**Who needs it and why**
- Wafer makers and dicing houses send 150 mm wafers mounted on tape in steel film frames. They need a reusable antistatic shipping box in which the framed wafers lie flat in a stack.

**What goes in**
- Up to 25 frames: 228 mm outside, 212 mm over the four flats, 194 mm bore, 1.3 mm thick with tape. Full load 3.1 kg.
- The packer lays a foam ring on the top frame. Leave it at least 1 mm; it pushes back with up to 20 N.
- Nothing may touch the silicon: at least 3 mm free above the wafers, even without foam.
- The frames may shift 2.5 mm off centre at most. They must still drop in at −10 °C.
- Fingers or a gripper need 50 mm of free frame edge.

**Size and mass**
- Closed: 280 x 280 x 80 mm at most.
- Empty: 0.6 kg at most.

**Handling**
- Opened and closed with gloved hands, without tools or small loose parts. At most 15 N from any one finger to open, and 80 N to close.
- A full box picked up by its top must stay shut, also at 60 °C.
- Four full boxes stack without sliding off.
- Inside a padded carton, the loaded box sees side shocks of 25 g.

**Surroundings**
- −10 to 60 °C. Washed in deionised water or wiped with isopropanol between trips.
- Surface resistivity 10⁴ to 10⁹ ohms a square, also after many washes. No flaking surfaces.
- The closed box goes into a sealed bag, so it need not be airtight.

**Volume and cost**
- 30,000 boxes a year.
- Under 7 euros each ex works, with tools spread over three years.

## Design

**What the load asks of the box**

Twenty-five frames at 1.3 mm make a stack 32.5 mm high. Rounded up, it weighs 31 N; with the foam's push, the floor carries 31 + 20 = 51 N. Three full boxes on a fourth weigh about 3 x 35 = 105 N. A box lifted by its top hangs on its catches with the load, the foam's push and its own lower half: 31 + 20 + 3 = 54 N, or 13.5 N on each of four. The hardest case is the side shock: 3.1 kg x 25 g = 760 N, thrown against whatever surrounds the frames.

**Where the catches fit**

| Layout | At the brief's limits | Verdict |
|---|---|---|
| Round box, spring catches outside the pocket | with 17 mm for a fingertip inside the catches, their slots reach radius 146; with edge and wall, about 298 mm across | too wide |
| Round canister, screw lid | fits | the lid turns on the foam under 20 N and rubs off particles |
| Square box, catches at mid-side | a 27 mm blade in a 59 mm finger gap leaves 16 mm each side | blocks the grip |
| Square box, catches in the corners | 250 mm | chosen |

A square round a circle has empty corners, and the catches go there. The box becomes a low base and a deep cover that lifts straight off. The cover fits in any of four quarter turns.

**Black plastic that stays antistatic**

An antistatic additive washes out and a coating can flake. Carbon in the plastic does neither. I choose carbon-filled polypropylene for both halves: it stands water and isopropanol, and it bends far enough for a spring catch. Polycarbonate is about a fifth denser, which takes 0.51 kg past the limit. General walls are 2 mm; 3 mm would bring the box to about 0.7 kg.

**Holding frames without touching silicon**

- Four curved walls face the corners, with gaps of about 59 mm at the frames' flats. Their bore is 230 mm at the floor, 1 mm of play a side.
- Eight inward ribs face the flats, 213.8 mm apart, and stop the frames turning. Their lands have no draft, so play at the flats does not grow up the stack. A 4 mm ramp at the top leads the frames in.
- Cold and moulding scatter may each take 0.3%: 0.6% of 106.9 mm is 0.64, which leaves about 0.26 mm at the flats.
- Sixteen ribs under the cover, from radius 98 to 111, press the foam onto the steel. They hang 34 mm above the floor, leaving 34 − 32.5 = 1.5 mm for foam. The cover over the wafers is 4 mm higher.

**A side blow the walls cannot take alone**

The walls are 2.6 mm thick at the root and stand 47.5 mm high. I brace each with two end flanges and a back rib, which reach to within 1 mm of a round inner wall in the cover. Under a blow the pocket leans on that wall, and the load passes through its ties to the skirt. The braces' sloped tops also centre the cover before the catches meet their slots.

**A catch that grips harder when pulled**

Each blade is 27 mm wide, 40 mm high, and 2.2 mm thick under the hook, growing to 3 mm at the root. The hook overlaps its ledge by 2 mm.

- Release: with a mean thickness of 2.6 mm and E = 1400 MPa, stiffness at the tip is 3 x 1400 x 39.5 / 40³ = 2.6 N/mm. Moving the hook 2 mm takes 2.9 mm at the tip, so about 7.5 N. Gussets stiffen the root, so I allow 8 N.
- Strain: 3 x 2.6 x 2.9 / (2 x 40²) = 0.7%. The slot's outer edge stops the blade after 3.3 mm, before it is overbent.
- Pull: the load acts about 3 mm inside the blade's middle and bends the head outward. A holding face raked by 1.5 x 3 / 32 = 0.14, or 8°, balances this. I take 15°, so a pull draws the hook in. Vertical play of 0.4 mm helps the hook over the ledge's lip.

The heads stand in corner wells, 10 mm below the cover's top, away from knocks. About 17 mm between head and drum takes a fingertip.

**Stacking on the drum**

Sixteen feet under the base stand on the flat ring of the lid below. The rim hangs 4.5 mm over that drum with about 1.8 mm of play, so a box cannot slide off. The hub and channels stay 1.5 mm clear of the lid. Rings and spokes stiffen the lid, and six sunk channels stiffen the floor, without thick sections.

**Two tools without slides**

At 30,000 a year, milling is too slow and thermoforming cannot make standing walls and hooks in one piece with the floor. Injection moulding can. The projected area is 610 cm²; at 35 MPa that needs about 220 t of clamp. At an estimated 40 s a shot, 60,000 shots take some 670 hours, so single cavities suffice. The cost aim rules out side-acting slides, metal clips and assembly work.

| Piece | Material | Process | What it asks of the shape |
|---|---|---|---|
| Base | carbon-filled PP | injection moulding; sprue stub drilled off | even 2 mm wall; 1° draft, 0.6° on ribs; a window under each hook for the steel that forms it |
| Cover | carbon-filled PP | injection moulding | rings and spokes cored from below; slots formed by steel meeting steel; gate in a dimple below the top |

At 1° the pocket walls would thin from 2.6 to 0.9 mm at the top; at 0.6° they keep 1.6 mm. The grip ridges on each blade are 0.2 mm steps that only thicken it downward, so they draw straight. Nothing is bought in.

**From press to packed box**

1. Clip both sprues and drill off the base's stub. Check hooks, flash and warp.
2. Let the parts settle for two days, then gauge the pocket and measure resistance.
3. Wash and dry both halves.
4. Load the base, add foam, and press the cover down until four corners click. Bag it.

**Check against the brief**

- 25 frames and at least 1 mm for foam: met, 1.5 mm.
- 3 mm above the wafers: met, 4 mm with the top frame against the ribs.
- At most 2.5 mm off centre: met at rest, about 1.3 mm at room temperature, and about 2.1 mm at 60 °C in a box that has shrunk 0.3% less in moulding. Missed in a side blow at 60 °C: the back ribs move 0.6 mm to the cover's inner wall, 2.1 + 0.6 = 2.7 mm, so that gap must shrink.
- Frames drop in at −10 °C: met, about 0.26 mm left a side.
- 50 mm of free edge: met, 59 mm.
- Closed size: met, 250 x 250 x 70 mm; foam lifts a packed cover by 0.4 mm.
- Empty mass: met, 0.51 kg.
- No tools or small loose parts: met. Gloved fingers in the 17 mm gaps: to be tried.
- Finger force: to be tested. I expect 8 N, and 10 to 11 N with the foam dragging on the hooks. The 22 mm gussets and the cold may add more; work out both before release, and trim the gussets if 15 N is passed.
- Closing force: to be tested. About 45 N for the hooks plus 20 N for the foam. At −10 °C, a third more stiffness would make it 80 N, the very limit; past that, the hooks need a gentler slope.
- Lifted by its top, also at 60 °C: to be tested, at 13.5 N a hook.
- Stack of four: the rim prevents sliding, so that part is met. The lid's sag under 105 N is to be tested, also at 60 °C; past 0.5 mm it takes the foam's last 1 mm.
- 25 g sideways: missed at 60 °C by my estimate, otherwise to be tested. I estimate around 20 MPa at the walls' roots, close to yield at room temperature and past it at 60 °C, so the roots must be thickened. At −10 °C the plastic turns brittle unless it is an impact grade. Harder drops depend on the carton.
- Resistivity, also after washing: to be tested.
- No flaking surfaces: met, there is no coating or paint. Carbon rub-off is to be tested.
- Cost: not costed. Two mouldings, straight-pull tools and catches moulded in place serve it. Pieces, and tools over 90,000 boxes, must be priced before release.

I accept three weak spots. Stacked boxes can turn on their round drums. The joint is lapped by 6 mm, except at the corners, but not sealed, so the bag keeps dust out. A broken hook means a new base.

design.py (build123d, millimetres) builds the pieces and their assembly, and ends with product, the parts list, where each made piece names the folder of its shop programs. Its other words: bodies: what moves as one, the first standing still; joints: a tree, each at 0 in the pose drawn; after: joints that move first; loose: taken away before the rest moves; stops: copies that meet at the end of a range; order: each copy with the way it comes from, and how far; show: about six seconds of the product at work; limbs: a latch, tab or flap that bends as part of its piece; carries: the load of its use; yearly: how many are made in a year; spec: the ratings, loads, sizes and flows of such a product; turn: leaves its place by turning.

FILE: design.py
"""Antistatic shipper for 150 mm wafers on film frames: a base with four latches, and a lift-off cover."""
from math import acos, copysign, cos, degrees, radians, sin, sqrt, tan

from build123d import *


MATERIAL = "PP ESD"
SIZE, HEIGHT, CORNER_R = 250, 70, 42
WALL, RIB = 2, 1.5
DRAFT, RIB_DRAFT, SHUT_OFF_DRAFT = 1, 0.6, 3
SLOPE, RIB_SLOPE = tan(radians(DRAFT)), tan(radians(RIB_DRAFT))
EDGE_R, ROOT_R = 1, 0.5
GATE_D, GATE_RING_R, GATE_RING_DEPTH = 4, 5, 0.5
GATE_SINK = 1.2  # the cover's gate lies this far below its top
CORNERS, CORNER_AT = (45, 135, 225, 315), (SIZE / 2 - CORNER_R) * sqrt(2)
STANDING, OUTWARD = (Align.CENTER, Align.MIN), (Align.MIN, Align.CENTER)

# The pocket takes film frame 150: 228 outside, 212 over the flats, bore 194
FRAME_D, FRAME_FLATS = 228, 212
FRAME_PLAY, FLAT_PLAY = 1, 0.9  # a side; still free at -10 C with 0.3% more shrinkage

# Base: plate, platform and floor
SEAT_Z, FLOOR_Z, PLATFORM_R = 8, 20, 122
PEDESTAL_W, PEDESTAL_TIP_R, PEDESTAL_ROOT_R = 43, 11, 3
SKIRT_PLAY = 0.5  # round the pedestals
CHANNELS, CHANNEL_W, CHANNEL_END_R = 6, 31, 110
CROSS_RIB_R, CROSS_RIB_A = 75, 25
SEAM_W, SEAM_DEPTH = 0.8, 0.1
HUB_R, HUB_BOSS_R, HUB_RECESS_R = 36.5, 22, 10.5
GATE_PAD_R, GATE_PAD_H = 7, 1
DEGATE_D, DRILL_POINT = 4.2, 118  # the drill that takes the sprue's stub off
EJECTOR_D, EJECTOR_AT, EJECTOR_DEPTH, EJECTOR_ANGLES = 10, 104, 0.2, (0, 180, *CORNERS)

# Base: pocket walls; angles count from the diagonal
POCKET_R, POCKET_WALL = FRAME_D / 2 + FRAME_PLAY, 2.6  # at the root
WALL_TOP_Z, WALL_STEP_Z, WALL_CORNER_R = 67.5, 55.5, 3
WALL_STEP_A, FLANGE_A, WALL_END_A = 25, 27.5, 30
LOCATOR_AT, LOCATOR_LEAD, LOCATOR_LEAD_H = 37, 2.5, 4  # from the middle of the frame's flat
FLANGE_R, FLANGE_LEAD = 121.7, 1.5
BACK_RIB = ((119, 54, 0.5), (122, 44, 2.5))  # reach, top and lead-in of each step
FOOT_ANGLES, FOOT_R, FOOT_Z = (14, FLANGE_A), 111, 4.5  # ribs under each half of a wall

# Base: latches; radii run along the diagonal
LATCH_R, LATCH_T, LATCH_W, LATCH_TOP_Z, LATCH_CORNER_R = 141, 2, 27, 60, 2.5  # 8 N at the tip free a hook
HOOK_LAP, HOOK_LAND = 2, 0.8
HOOK_RAKE, HOOK_PLAY = 15, 0.4  # raked back, so that a pull draws the hook in; the play lets it over the lip
WINDOW_R, WINDOW_W, WINDOW_LAND = 134.5, 26.6, 0.5  # window and hook lie within the blade's width
GUSSETS = ((-11.5, 4, 1.8, 16), (0, 3, 2.5, 22), (11.5, 4, 1.8, 16))  # place, width, depth, height
ROOT_RIBS, ROOT_RIB_H = (-12.5, 0, 12.5), 6  # under each pedestal
GRIP_Z, GRIP_W, GRIP_RISE = (52, 46, 40, 31, 27), 20, 0.2

# Cover; heights count from the skirt's lower edge
TOP_Z, DECK_Z, WELL_Z = HEIGHT - SEAT_Z, 52, 42
DRUM_R, DISH_R, TOP_EDGE_R, RIM_EDGE_R = 121.5, 92, 1.8, 0.8
SQUARE_OUT, SQUARE_OUT_R, SQUARE_IN, SQUARE_IN_R = 136, 32, 107, 22
CENTRE_RING_R, GROOVE_R, CENTRE_BOSS_R = 37, 20, 12.5
SPOKES, SPOKE_DROP = ((0, 24, 28), (45, 21, 73)), 2.5  # first angle, width, inner end
WELL_A, WELL_RIB_A, WELL_RIB_L = 16.5, 14.5, 3
SLOT_R, SLOT_L, SLOT_W = 140, 31, 6.2  # passes the bent head, and stops the blade after 3.3
SLOT_LEAD, SLOT_END_LEAD, SLOT_LAND = 1, 1.8, 0.5
PAD_L, PAD_W, PAD_H, LIP_L = 12, 24, 1, 2.7
LEDGE_RIB_R, LEDGE_RIB_H = 136, 8
INNER_R, INNER_Z, TIE_SPAN = 122.2, 6, 68  # the inner wall's bore at its root, and its lower edge
NOTCH_W, NOTCH_PLAY = 50, 0.3  # over each pedestal
CORNER_LEAD, CORNER_LEAD_R, CORNER_LEAD_H = 1.2, 37, 2.5
HOLD_FROM, HOLD_TO, HOLD_Z = 98, 111, 46  # over the frames' steel, 34 above the pocket's floor

RAKE = tan(radians(HOOK_RAKE))
LIP_Z = WELL_Z + PAD_H + LIP_L * RAKE
HOOK_R, HOOK_Z = SLOT_R - HOOK_LAP, SEAT_Z + LIP_Z + HOOK_PLAY - HOOK_LAP * RAKE
THROAT_R = LATCH_R - (HOOK_Z - FLOOR_Z + WALL) * RIB_SLOPE
HEEL, THROAT = (LATCH_R, FLOOR_Z - WALL), (THROAT_R, HOOK_Z + (THROAT_R - HOOK_R) * RAKE)  # the blade's inner face

LEAN_AT, LEAN_TURN, LEAN_TILT = (55, 197), -14, 15.8


def level(z):
    return Plane.XY.offset(z)


def edges_at(part, z):
    """The edges that lie flat at height z."""
    return part.edges().filter_by(lambda e: all(abs((e @ u).Z - z) < 1e-3 for u in (0, 0.5, 1)))


def gate_ring(z, depth):
    """The groove round the gate's axis, in a face at height z."""
    with BuildPart() as groove, Locations((0, 0, z - depth / 2)):
        Cone(GATE_RING_R - depth, GATE_RING_R, depth)
        Cylinder(GATE_D / 2, depth, mode=Mode.SUBTRACT)
    return groove.part


def rib_section(thickness, root, tip):
    """A drafted rib seen from its end, from height root to height tip, rounded into a foot inside the wall."""
    half, sole = thickness / 2, root - copysign(WALL / 2, tip - root)
    with BuildSketch() as section:
        Polygon((0, sole), (half + EDGE_R, sole), (half + EDGE_R, root), (half, root),
                (half - abs(tip - root) * RIB_SLOPE, tip), (0, tip), align=None)
        fillet(section.vertices().sort_by_distance((half, root))[0], ROOT_R)
        mirror(about=Plane.YZ)
    return section.sketch


def rib(thickness, *outline):
    """A rib along X; its outline (x, z) starts and ends on the wall that carries it."""
    (start, root), (end, _) = outline[0], outline[-1]
    tip = max((z for _, z in outline), key=lambda z: abs(z - root))
    sole = root - copysign(WALL, tip - root)
    with BuildPart() as web:
        with BuildSketch(Plane.YZ):
            add(rib_section(thickness, root, tip))
        extrude(amount=SIZE)
        with BuildSketch(Plane.XZ):
            Polygon(*outline, (end, sole), (start, sole), align=None)
        extrude(amount=SIZE, both=True, mode=Mode.INTERSECT)
    return web.part


def base_form(inset):
    """Plate, platform and hub as a solid: the outside at inset 0, the hollow below at inset WALL."""
    seat, floor = SEAT_Z - inset, FLOOR_Z - inset
    margin = WALL + SKIRT_PLAY + inset
    with BuildPart() as form:
        with BuildSketch():
            RectangleRounded(SIZE - 2 * inset, SIZE - 2 * inset, CORNER_R - inset)
        extrude(amount=seat, taper=DRAFT)

        # Platform, and the pedestals that centre the skirt
        with BuildSketch(level(seat)) as plan:
            for angle in CORNERS[:2]:
                Rectangle(2 * SIZE, PEDESTAL_W - 2 * inset, rotation=angle)
            RectangleRounded(SIZE - 2 * margin, SIZE - 2 * margin, CORNER_R - margin, mode=Mode.INTERSECT)
            Circle(PLATFORM_R - inset)
            fillet(plan.vertices().sort_by_distance((0, 0, 0))[-8:], PEDESTAL_TIP_R - inset)
            fillet(plan.vertices().sort_by_distance((0, 0, 0))[:8], PEDESTAL_ROOT_R + inset)
        extrude(amount=floor - seat, taper=DRAFT)

        # Radial channels, and the hub's well inside its ring rib
        with BuildSketch(level(floor)):
            with PolarLocations(CHANNEL_END_R, CHANNELS, start_angle=90):
                Rectangle(2 * CHANNEL_END_R, CHANNEL_W + 2 * inset)
            Circle(CHANNEL_END_R + inset, mode=Mode.INTERSECT)
            Circle(HUB_R + RIB, mode=Mode.SUBTRACT)
            Circle(HUB_R + inset)
        extrude(amount=seat - floor, taper=DRAFT, mode=Mode.SUBTRACT)

        # Hub boss with its recess
        with BuildSketch(level(seat)):
            Circle(HUB_BOSS_R - inset)
        extrude(amount=floor - seat, taper=DRAFT)
        with BuildSketch(level(floor)):
            Circle(HUB_RECESS_R + inset)
        extrude(amount=seat - floor, taper=DRAFT, mode=Mode.SUBTRACT)

        boss, platform = form.faces().filter_by(Plane.XY).group_by(Axis.Z)[-1].sort_by(SortBy.AREA)
        fillet(boss.edges() + platform.outer_wire().edges(), ROOT_R if inset else EDGE_R)
        fillet(edges_at(form, seat), ROOT_R)
    return form.part


def pocket_wall():
    """One of the four walls round the frames, centred on +X."""
    high, low = WALL_TOP_Z - FLOOR_Z, WALL_STEP_Z - FLOOR_Z
    middle, flat = POCKET_R + POCKET_WALL / 2, FRAME_FLATS / 2 + FLAT_PLAY
    end, behind = middle * sin(radians(WALL_END_A - WALL_STEP_A)), sqrt(middle**2 - LOCATOR_AT**2)
    under, side = FLOOR_Z - WALL, PLATFORM_R - WALL / 2

    def brace(reach, top, lead):
        edge = reach - (top - lead - FLOOR_Z) * RIB_SLOPE
        return rib(WALL, (reach, FLOOR_Z), (edge, top - lead), (edge - lead, top), (middle, top), (middle, FLOOR_Z))

    with BuildPart() as wall:
        with BuildSketch(Plane.XZ), Locations((middle, 0)):
            add(rib_section(POCKET_WALL, FLOOR_Z, WALL_TOP_Z))
        revolve(axis=Axis.Z, revolution_arc=WALL_END_A + 2)

        # Stepped end, whose flange stays below the cover's deck
        with BuildSketch(Plane.YZ.rotated((0, 0, WALL_STEP_A))) as step:
            Polygon((end, FLOOR_Z), (2 * end, FLOOR_Z), (2 * end, HEIGHT), (-end, HEIGHT), (-end, WALL_TOP_Z),
                    ((low - high) * SLOPE, WALL_TOP_Z), (0, WALL_STEP_Z), (end - low * SLOPE, WALL_STEP_Z), align=None)
            fillet(step.vertices().sort_by_distance((0, WALL_TOP_Z))[0], WALL_CORNER_R)
        extrude(amount=SIZE, mode=Mode.SUBTRACT)

        # Outer flange; under a side blow it bears on the cover's inner wall
        with PolarLocations(0, 1, FLANGE_A):
            add(brace(FLANGE_R, WALL_STEP_Z, FLANGE_LEAD))

        # Inner rib: a ramp leads the frame's flat onto a narrow land without draft, so all frames have equal play
        with Locations(Rot(Z=45) * Pos(Y=-LOCATOR_AT)):
            add(rib(WALL, (flat, FLOOR_Z), (flat, WALL_STEP_Z - LOCATOR_LEAD_H), (flat + LOCATOR_LEAD, WALL_STEP_Z),
                    (behind, WALL_STEP_Z), (behind, FLOOR_Z)))

        # Feet tie the root to the platform's side, and stand on the edge of the drum of a box below
        lean = (under - FOOT_Z) * SLOPE
        with Locations([Rot(Z=angle) for angle in FOOT_ANGLES]):
            add(rib(RIB, (FOOT_R, under), (FOOT_R + lean, FOOT_Z), (side - lean, FOOT_Z), (side, under)))
        mirror(about=Plane.XZ)

        # Stepped rib behind the middle, which centres the cover before the hooks meet their slots
        for sizes in BACK_RIB:
            add(brace(*sizes))
    return wall.part


def over_window(*outline):
    """An outline (x, z) as wide as the window, whose sides lean in at the angle at which steel shuts on steel."""
    with BuildPart() as prism:
        with BuildSketch(Plane.XZ):
            Polygon(*outline, align=None)
        extrude(amount=LATCH_W, both=True)
        with BuildSketch(Plane.YZ), Locations((0, FLOOR_Z - WALL)):
            Trapezoid(WINDOW_W, HEIGHT, 90 - SHUT_OFF_DRAFT, align=STANDING)
        extrude(amount=SIZE, mode=Mode.INTERSECT)
    return prism.part


def latch():
    """One of the four spring blades, on +X, with its hook facing the centre."""
    back, middle = LATCH_R + LATCH_T, LATCH_R + LATCH_T / 2
    lean = (LATCH_TOP_Z - FLOOR_Z) * RIB_SLOPE
    with BuildPart() as blade:
        add(rib(LATCH_W, (LATCH_R, FLOOR_Z), (LATCH_R + lean, LATCH_TOP_Z), (back - lean, LATCH_TOP_Z), (back, FLOOR_Z)))
        fillet(edges_at(blade, LATCH_TOP_Z).sort_by(SortBy.LENGTH)[:2], LATCH_CORNER_R)
        add(over_window(HEEL, THROAT, (HOOK_R, HOOK_Z), (HOOK_R + HOOK_LAND * SLOPE, HOOK_Z + HOOK_LAND),
                        (LATCH_R + lean, LATCH_TOP_Z), (middle, FLOOR_Z - WALL)))

        # The ridges on the back are steps that thicken the blade downward and draw straight
        stairs = [(back + (count + rise) * GRIP_RISE - (z - FLOOR_Z) * RIB_SLOPE, z)
                  for count, z in enumerate(GRIP_Z) for rise in (0, 1)]
        root = back + len(GRIP_Z) * GRIP_RISE
        with BuildSketch(Plane.XZ) as ridges:
            Polygon((middle, GRIP_Z[0]), *stairs, (root, FLOOR_Z), (root + EDGE_R, FLOOR_Z), (middle, FLOOR_Z - EDGE_R),
                    align=None)
            fillet(ridges.vertices().sort_by_distance((root, FLOOR_Z))[0], ROOT_R)
        extrude(amount=GRIP_W / 2, both=True)

        # Gussets at the root
        for y, width, depth, rise in GUSSETS:
            with Locations((0, y)):
                add(rib(width, (back + depth, FLOOR_Z), (back - rise * SLOPE, FLOOR_Z + rise), (middle, FLOOR_Z)))
    return blade.part


def root_ribs():
    """Ribs under a pedestal, from the blade's root into the end wall; they keep the hook in under a pull."""
    wall_r = CORNER_R - SKIRT_PLAY - 1.5 * WALL
    with BuildPart() as ribs:
        with BuildSketch(level(FLOOR_Z - WALL)):
            for y in ROOT_RIBS:
                with Locations((LATCH_R + ROOT_R, y)):
                    Rectangle(CORNER_AT + sqrt(wall_r**2 - y**2) - LATCH_R - ROOT_R, RIB, align=OUTWARD)
        extrude(amount=-ROOT_RIB_H, taper=DRAFT)
    return ribs.part


def hook_window():
    """The room through a pedestal and up to its hook, in which the mould's steel stands."""
    land = HOOK_R - WINDOW_LAND, HOOK_Z - WINDOW_LAND * RAKE
    return over_window(HEEL, THROAT, land, (WINDOW_R, FLOOR_Z - WALL))


def make_base():
    wall, blade, ribs, window = pocket_wall(), latch(), root_ribs(), hook_window()
    with BuildPart() as base:
        add(base_form(0))
        add(base_form(WALL), mode=Mode.SUBTRACT)  # underside cored to an even wall

        # A fine seam round the floor, and in line with it a curved rib across each channel
        with BuildSketch(Plane.XZ), Locations((CROSS_RIB_R, FLOOR_Z)):
            Polygon((-SEAM_W / 2, 0), (0, -SEAM_DEPTH), (SEAM_W / 2, 0), align=None)
        revolve(axis=Axis.Z, mode=Mode.SUBTRACT)
        with BuildSketch(Plane.XZ), Locations((CROSS_RIB_R, SEAT_Z)):
            Trapezoid(RIB, FLOOR_Z - SEAT_Z, 90 - RIB_DRAFT, align=STANDING)
        cross_rib = revolve(axis=Axis.Z, revolution_arc=CROSS_RIB_A, mode=Mode.PRIVATE)
        with PolarLocations(0, CHANNELS, 90 - CROSS_RIB_A / 2):
            add(cross_rib)

        # Pad over the gate, and under it the point of the drill
        with Locations((0, 0, SEAT_Z + GATE_PAD_H / 2)):
            Cone(GATE_PAD_R, GATE_PAD_R - GATE_PAD_H, GATE_PAD_H)
        add(gate_ring(SEAT_Z + GATE_PAD_H, GATE_RING_DEPTH), mode=Mode.SUBTRACT)
        point = DEGATE_D / 2 / tan(radians(DRILL_POINT / 2))
        with Locations((0, 0, SEAT_Z - WALL + point / 2)):
            Cone(DEGATE_D / 2, 0, point, mode=Mode.SUBTRACT)

        # Ejector lands, sunk below the floor
        with Locations([Rot(Z=angle) * Pos(EJECTOR_AT, 0, FLOOR_Z) for angle in EJECTOR_ANGLES]):
            Cylinder(EJECTOR_D / 2, 2 * EJECTOR_DEPTH, mode=Mode.SUBTRACT)

        with PolarLocations(0, 4, 45):
            add(wall)
            add(blade)
            add(ribs)
            add(window, mode=Mode.SUBTRACT)
    return base.part


def cover_form(inset):
    """The cover as a solid: the outside at inset 0, the hollow below at inset WALL."""
    top, deck, well = TOP_Z - inset, DECK_Z - inset, WELL_Z - inset
    edge_r = ROOT_R if inset else TOP_EDGE_R
    rim, ring_middle = WALL + DECK_Z * SLOPE, (DISH_R + DRUM_R) / 2
    with BuildPart() as form:
        with BuildSketch():
            RectangleRounded(SIZE - 2 * inset, SIZE - 2 * inset, CORNER_R - inset)
        extrude(amount=deck, taper=DRAFT)

        # Corner wells, which shield the hooks
        near, far = (r * tan(radians(WELL_A)) + inset for r in (DISH_R, 2 * DISH_R))
        with BuildSketch(level(deck)):
            with PolarLocations(DISH_R, 4, 45):
                Polygon((0, -near), (DISH_R, -far), (DISH_R, far), (0, near), align=None)
            if not inset:
                RectangleRounded(SIZE - 2 * rim, SIZE - 2 * rim, CORNER_R - rim, mode=Mode.INTERSECT)
        extrude(amount=well - deck, taper=DRAFT, mode=Mode.SUBTRACT)
        if not inset:
            fillet(edges_at(form, deck), RIM_EDGE_R)

        # Drum, dished to leave the broad ring, under which the base's walls end
        with BuildSketch(level(well)):
            Circle(DRUM_R - inset)
        extrude(amount=top - well, taper=DRAFT)
        with BuildSketch(level(top)):
            Circle(DISH_R + inset)
        extrude(amount=deck - top, taper=DRAFT, mode=Mode.SUBTRACT)

        # Square ring, centre ring and boss
        with BuildSketch(level(deck)):
            RectangleRounded(SQUARE_OUT - 2 * inset, SQUARE_OUT - 2 * inset, SQUARE_OUT_R - inset)
            RectangleRounded(SQUARE_IN + 2 * inset, SQUARE_IN + 2 * inset, SQUARE_IN_R + inset, mode=Mode.SUBTRACT)
            Circle(CENTRE_RING_R - inset)
            Circle(GROOVE_R + inset, mode=Mode.SUBTRACT)
            Circle(CENTRE_BOSS_R - inset)
        extrude(amount=top - deck, taper=DRAFT)
        fillet(edges_at(form, top), edge_r)
        roots = edges_at(form, deck).filter_by(lambda e: e.distance_to((0, 0, deck)) < ring_middle)
        fillet(roots, TOP_EDGE_R if inset else ROOT_R)

        # Spokes: four long ones toward the sides, four short ones toward the corners
        for angle, width, start in SPOKES:
            with BuildSketch(Plane.YZ.offset(start)) as profile:
                with Locations((0, deck)):
                    Trapezoid(width - 2 * inset, top - deck - SPOKE_DROP, 90 - DRAFT, align=STANDING)
                fillet(profile.vertices().group_by(Axis.Y)[-1], edge_r)
            spoke = extrude(amount=ring_middle - start, mode=Mode.PRIVATE)
            with PolarLocations(0, 4, angle):
                add(spoke)
    return form.part


def latch_slot():
    """The slot in a well's floor; it widens downward to lead the hook in."""
    with BuildPart() as slot:
        with BuildSketch(level(WELL_Z - WALL)), Locations((SLOT_R + SLOT_W / 2, 0)):
            Rectangle(SLOT_W + 2 * SLOT_LEAD, SLOT_L + 2 * SLOT_END_LEAD)
        with BuildSketch(level(WELL_Z - SLOT_LAND)) as throat, Locations((SLOT_R + SLOT_W / 2, 0)):
            Rectangle(SLOT_W, SLOT_L)
        loft()
        extrude(throat.sketch, amount=SLOT_LAND)
    return slot.part


def hook_pad():
    """The pad on which a hook bears; it rises to a lip at the slot, at the hook's rake."""
    with BuildPart() as pad:
        with BuildSketch(level(WELL_Z)):
            with BuildLine():
                nose = Bezier((SLOT_R, PAD_W / 2), (SLOT_R - 2 * PAD_L, 0), (SLOT_R, -PAD_W / 2))
                Line(nose @ 1, nose @ 0)
            make_face()
        extrude(amount=WALL)
        with BuildSketch(Plane.XZ):
            Polygon((0, WELL_Z), (SLOT_R, WELL_Z), (SLOT_R, LIP_Z), (SLOT_R - LIP_L, WELL_Z + PAD_H),
                    (0, WELL_Z + PAD_H), align=None)
        extrude(amount=PAD_W, both=True, mode=Mode.INTERSECT)
    return pad.part


def inner_wall():
    """Four arcs tied to the skirt. They lap the platform behind the seam, shut the latches' openings off
    from the wafers and back the pocket's walls"""
    with BuildPart() as wall:
        with BuildSketch():
            Circle(INNER_R + WALL)
            with PolarLocations(0, 2, angular_range=180):
                Rectangle(SIZE, TIE_SPAN + 2 * WALL)
                Rectangle(SIZE, TIE_SPAN, mode=Mode.SUBTRACT)
            Circle(INNER_R, mode=Mode.SUBTRACT)
        extrude(amount=DECK_Z - INNER_Z, taper=RIB_DRAFT)
    with BuildPart() as notched:
        with Locations(Pos(Z=DECK_Z) * Rot(X=180)):
            add(wall.part)
        with BuildSketch(), PolarLocations(INNER_R, 4, 45):
            Rectangle(NOTCH_W, NOTCH_W)
        extrude(amount=FLOOR_Z - SEAT_Z + NOTCH_PLAY, taper=DRAFT, mode=Mode.SUBTRACT)
    return notched.part


def cover_hollow():
    """The room under the cover: cored to an even wall, less what hangs into it"""
    ceiling, deck, under, start = TOP_Z - WALL, DECK_Z - WALL, WELL_Z - WALL, DISH_R + ROOT_R
    with BuildPart() as hollow:
        add(cover_form(WALL))
        add(inner_wall(), mode=Mode.SUBTRACT)
        arcs = (edges_at(hollow, deck) + edges_at(hollow, under)).filter_by(GeomType.CIRCLE)
        fillet(arcs.filter_by(lambda e: INNER_R < e.radius < INNER_R + WALL), ROOT_R)

        # Hold-down ribs, in line with the spokes' walls, meet the frames 4 before the dish can meet a wafer.
        # Toward the sides they run on into the drum; toward the corners they end inside the pocket's walls.
        ends = [(DRUM_R - WALL / 2, deck), (DRUM_R - WALL / 2, ceiling)], [(HOLD_TO + WALL, ceiling)]
        for (angle, width, _), end in zip(SPOKES, ends):
            hold_down = rib(RIB, (start, ceiling), (start, deck), (HOLD_FROM, HOLD_Z), (HOLD_TO, HOLD_Z), *end)
            with PolarLocations(0, 4, angle), GridLocations(0, width - WALL, 1, 2):
                add(hold_down, mode=Mode.SUBTRACT)

        # A rib across each corner carries the hook's pad
        beam = rib(RIB, (0, under), (0, under - LEDGE_RIB_H), (2 * CORNER_R, under - LEDGE_RIB_H), (2 * CORNER_R, under))
        with PolarLocations(LEDGE_RIB_R, 4, 45), Locations(Pos(Y=-CORNER_R) * Rot(Z=90)):
            add(beam, mode=Mode.SUBTRACT)

        # Bevels in the skirt's corners lead it over the pedestals
        with BuildSketch(), PolarLocations(CORNER_AT + CORNER_R - WALL + CORNER_LEAD - CORNER_LEAD_R, 4, 45):
            Circle(CORNER_LEAD_R)
        extrude(amount=CORNER_LEAD_H, taper=30)

        # Pad under the sprue's dimple
        with Locations((0, 0, ceiling - GATE_PAD_H / 2)):
            Cone(GATE_PAD_R - GATE_PAD_H, GATE_PAD_R, GATE_PAD_H, mode=Mode.SUBTRACT)
    return hollow.part


def make_cover():
    slot, pad = latch_slot(), hook_pad()
    with BuildPart() as cover:
        add(cover_form(0))
        add(cover_hollow(), mode=Mode.SUBTRACT)
        with PolarLocations(0, 4, 45):
            add(slot, mode=Mode.SUBTRACT)
            add(pad)

        # Two ribs on the drum in each well
        with BuildSketch(level(WELL_Z)):
            for side in (-1, 1):
                with PolarLocations(DRUM_R - WALL / 2, 4, 45 + side * WELL_RIB_A):
                    Rectangle(WELL_RIB_L + WALL / 2, RIB, align=OUTWARD)
        extrude(amount=DECK_Z - WELL_Z, taper=RIB_DRAFT)

        # The sprue is clipped inside a dimple; its stub is drawn at its longest
        add(gate_ring(TOP_Z, GATE_SINK), mode=Mode.SUBTRACT)
    return cover.part


leaning = Pos(*LEAN_AT, SIZE / 2 * sin(radians(LEAN_TILT))) * Rot(Z=LEAN_TURN) * Rot(X=-LEAN_TILT)

if __name__ == "__main__":
    assembly = Compound(children=[
        Location() * make_base(),  # Base-1
        leaning * make_cover(),  # Cover-1
    ])

LIFT = 30
turn, tilt = radians(LEAN_TURN) / 2, radians(LEAN_TILT) / 2
arc = 2 * degrees(acos(cos(turn) * cos(tilt)))
arc_axis = Vector(cos(turn) * sin(tilt), sin(turn) * sin(tilt), -sin(turn) * cos(tilt)).normalized()
way = Vector(0, 0, SEAT_Z) - leaning.position
shut = way.dot(arc_axis) / arc_axis.Z
chord = way - Vector(0, 0, shut)
arc_centre = leaning.position + (chord + arc_axis.cross(chord) / tan(radians(arc / 2))) / 2

BEND_Z = 34
RELEASE_BEND, STOP_BEND = 7.7, 11.5  # the hook is 0.4 clear of its pad; the blade meets the slot's outer edge


def latch_limb(number, angle):
    out = Vector(1, 0, 0).rotate(Axis.Z, angle)
    root, reach = out * (LATCH_R + LATCH_T / 2) + (0, 0, BEND_Z), Vector(LATCH_W, LATCH_W, 0) / 2
    return {"name": f"latch {number}", "of": "Base-1", "box": [root - reach, root + reach + (0, 0, HEIGHT - BEND_Z)],
            "at": root, "axis": out.rotate(Axis.Z, 90), "range": [0, STOP_BEND]}


limbs = [latch_limb(number, angle) for number, angle in enumerate(CORNERS, 1)]
spread, upright = ({limb["name"]: bend for limb in limbs} for bend in (RELEASE_BEND, 0))

product = {
    "name": "Antistatic wafer shipper for 6-inch rings",
    "yearly": 30000,
    "pieces": {"Base": {"folder": "base", "material": MATERIAL, "finish": "black plastic"},
               "Cover": {"folder": "cover", "material": MATERIAL, "finish": "black plastic"}},
    "bodies": {"base": ["Base-1"], "cover": ["Cover-1"]},
    "joints": [{"name": "cover", "type": "turn-slide", "on": "base", "moves": "cover", "at": arc_centre,
                "axis": [0, 0, 1], "about": arc_axis, "range": {"slide": [shut, LIFT], "turn": [0, arc]},
                "after": {"cover.turn": arc, **spread}, "loose": True}],
    "stops": [{"joint": "cover.slide", "at": shut, "between": ["Cover-1", "Base-1"]}],
    "limbs": limbs,
    "order": [{"put": ["Base-1"]}, {"put": ["Cover-1"], "from": [0, 0, 1], "travel": HEIGHT}],
    "show": [{"move": {"cover.slide": LIFT}, "seconds": 0.4},
             {"move": {"cover.turn": arc}, "seconds": 1},
             {"move": {"cover.slide": shut + 10}, "seconds": 0.8},
             {"move": {"cover.slide": shut + 4, **spread}, "seconds": 0.4},
             {"move": {"cover.slide": shut}, "seconds": 0.2},
             {"move": upright, "seconds": 0.2},
             {"move": {"cover.slide": shut}, "seconds": 0.8},
             {"move": spread, "seconds": 0.4},
             {"move": {"cover.slide": shut + 12}, "seconds": 0.3},
             {"move": {"cover.slide": LIFT, **upright}, "seconds": 0.7},
             {"move": {"cover.turn": 0}, "seconds": 0.9},
             {"move": {"cover.slide": 0}, "seconds": 0.4}],
    # 25 framed wafers (31 N) and the packer's foam ring on top of them (20 N)
    "carries": [{"on": ["Base-1"], "newtons": 51}],
    "spec": {"wafer": 150, "range_c": [-10, 60], "grams": 510, "meets": ["deionised water", "isopropanol"],
             # Three full boxes on the drum's edge, taken at one foot; lifted by its cover, a full box hangs on its hooks
             "loads": [{"on": "Cover-1", "newtons": 105, "way": -leaning.z_axis.direction,
                        "at": (leaning * Rot(Z=45 - FLANGE_A) * Pos(POCKET_R, 0, TOP_Z)).position},
                       *[{"on": "Base-1", "newtons": 13.5, "way": [0, 0, 1],
                          "at": Vector(SLOT_R, 0, SEAT_Z + LIP_Z + HOOK_PLAY).rotate(Axis.Z, angle)} for angle in CORNERS]],
             "mates": [["Base-1", "frame slots 150", [0, 0, FLOOR_Z], [0, 0, 1]]]},
}
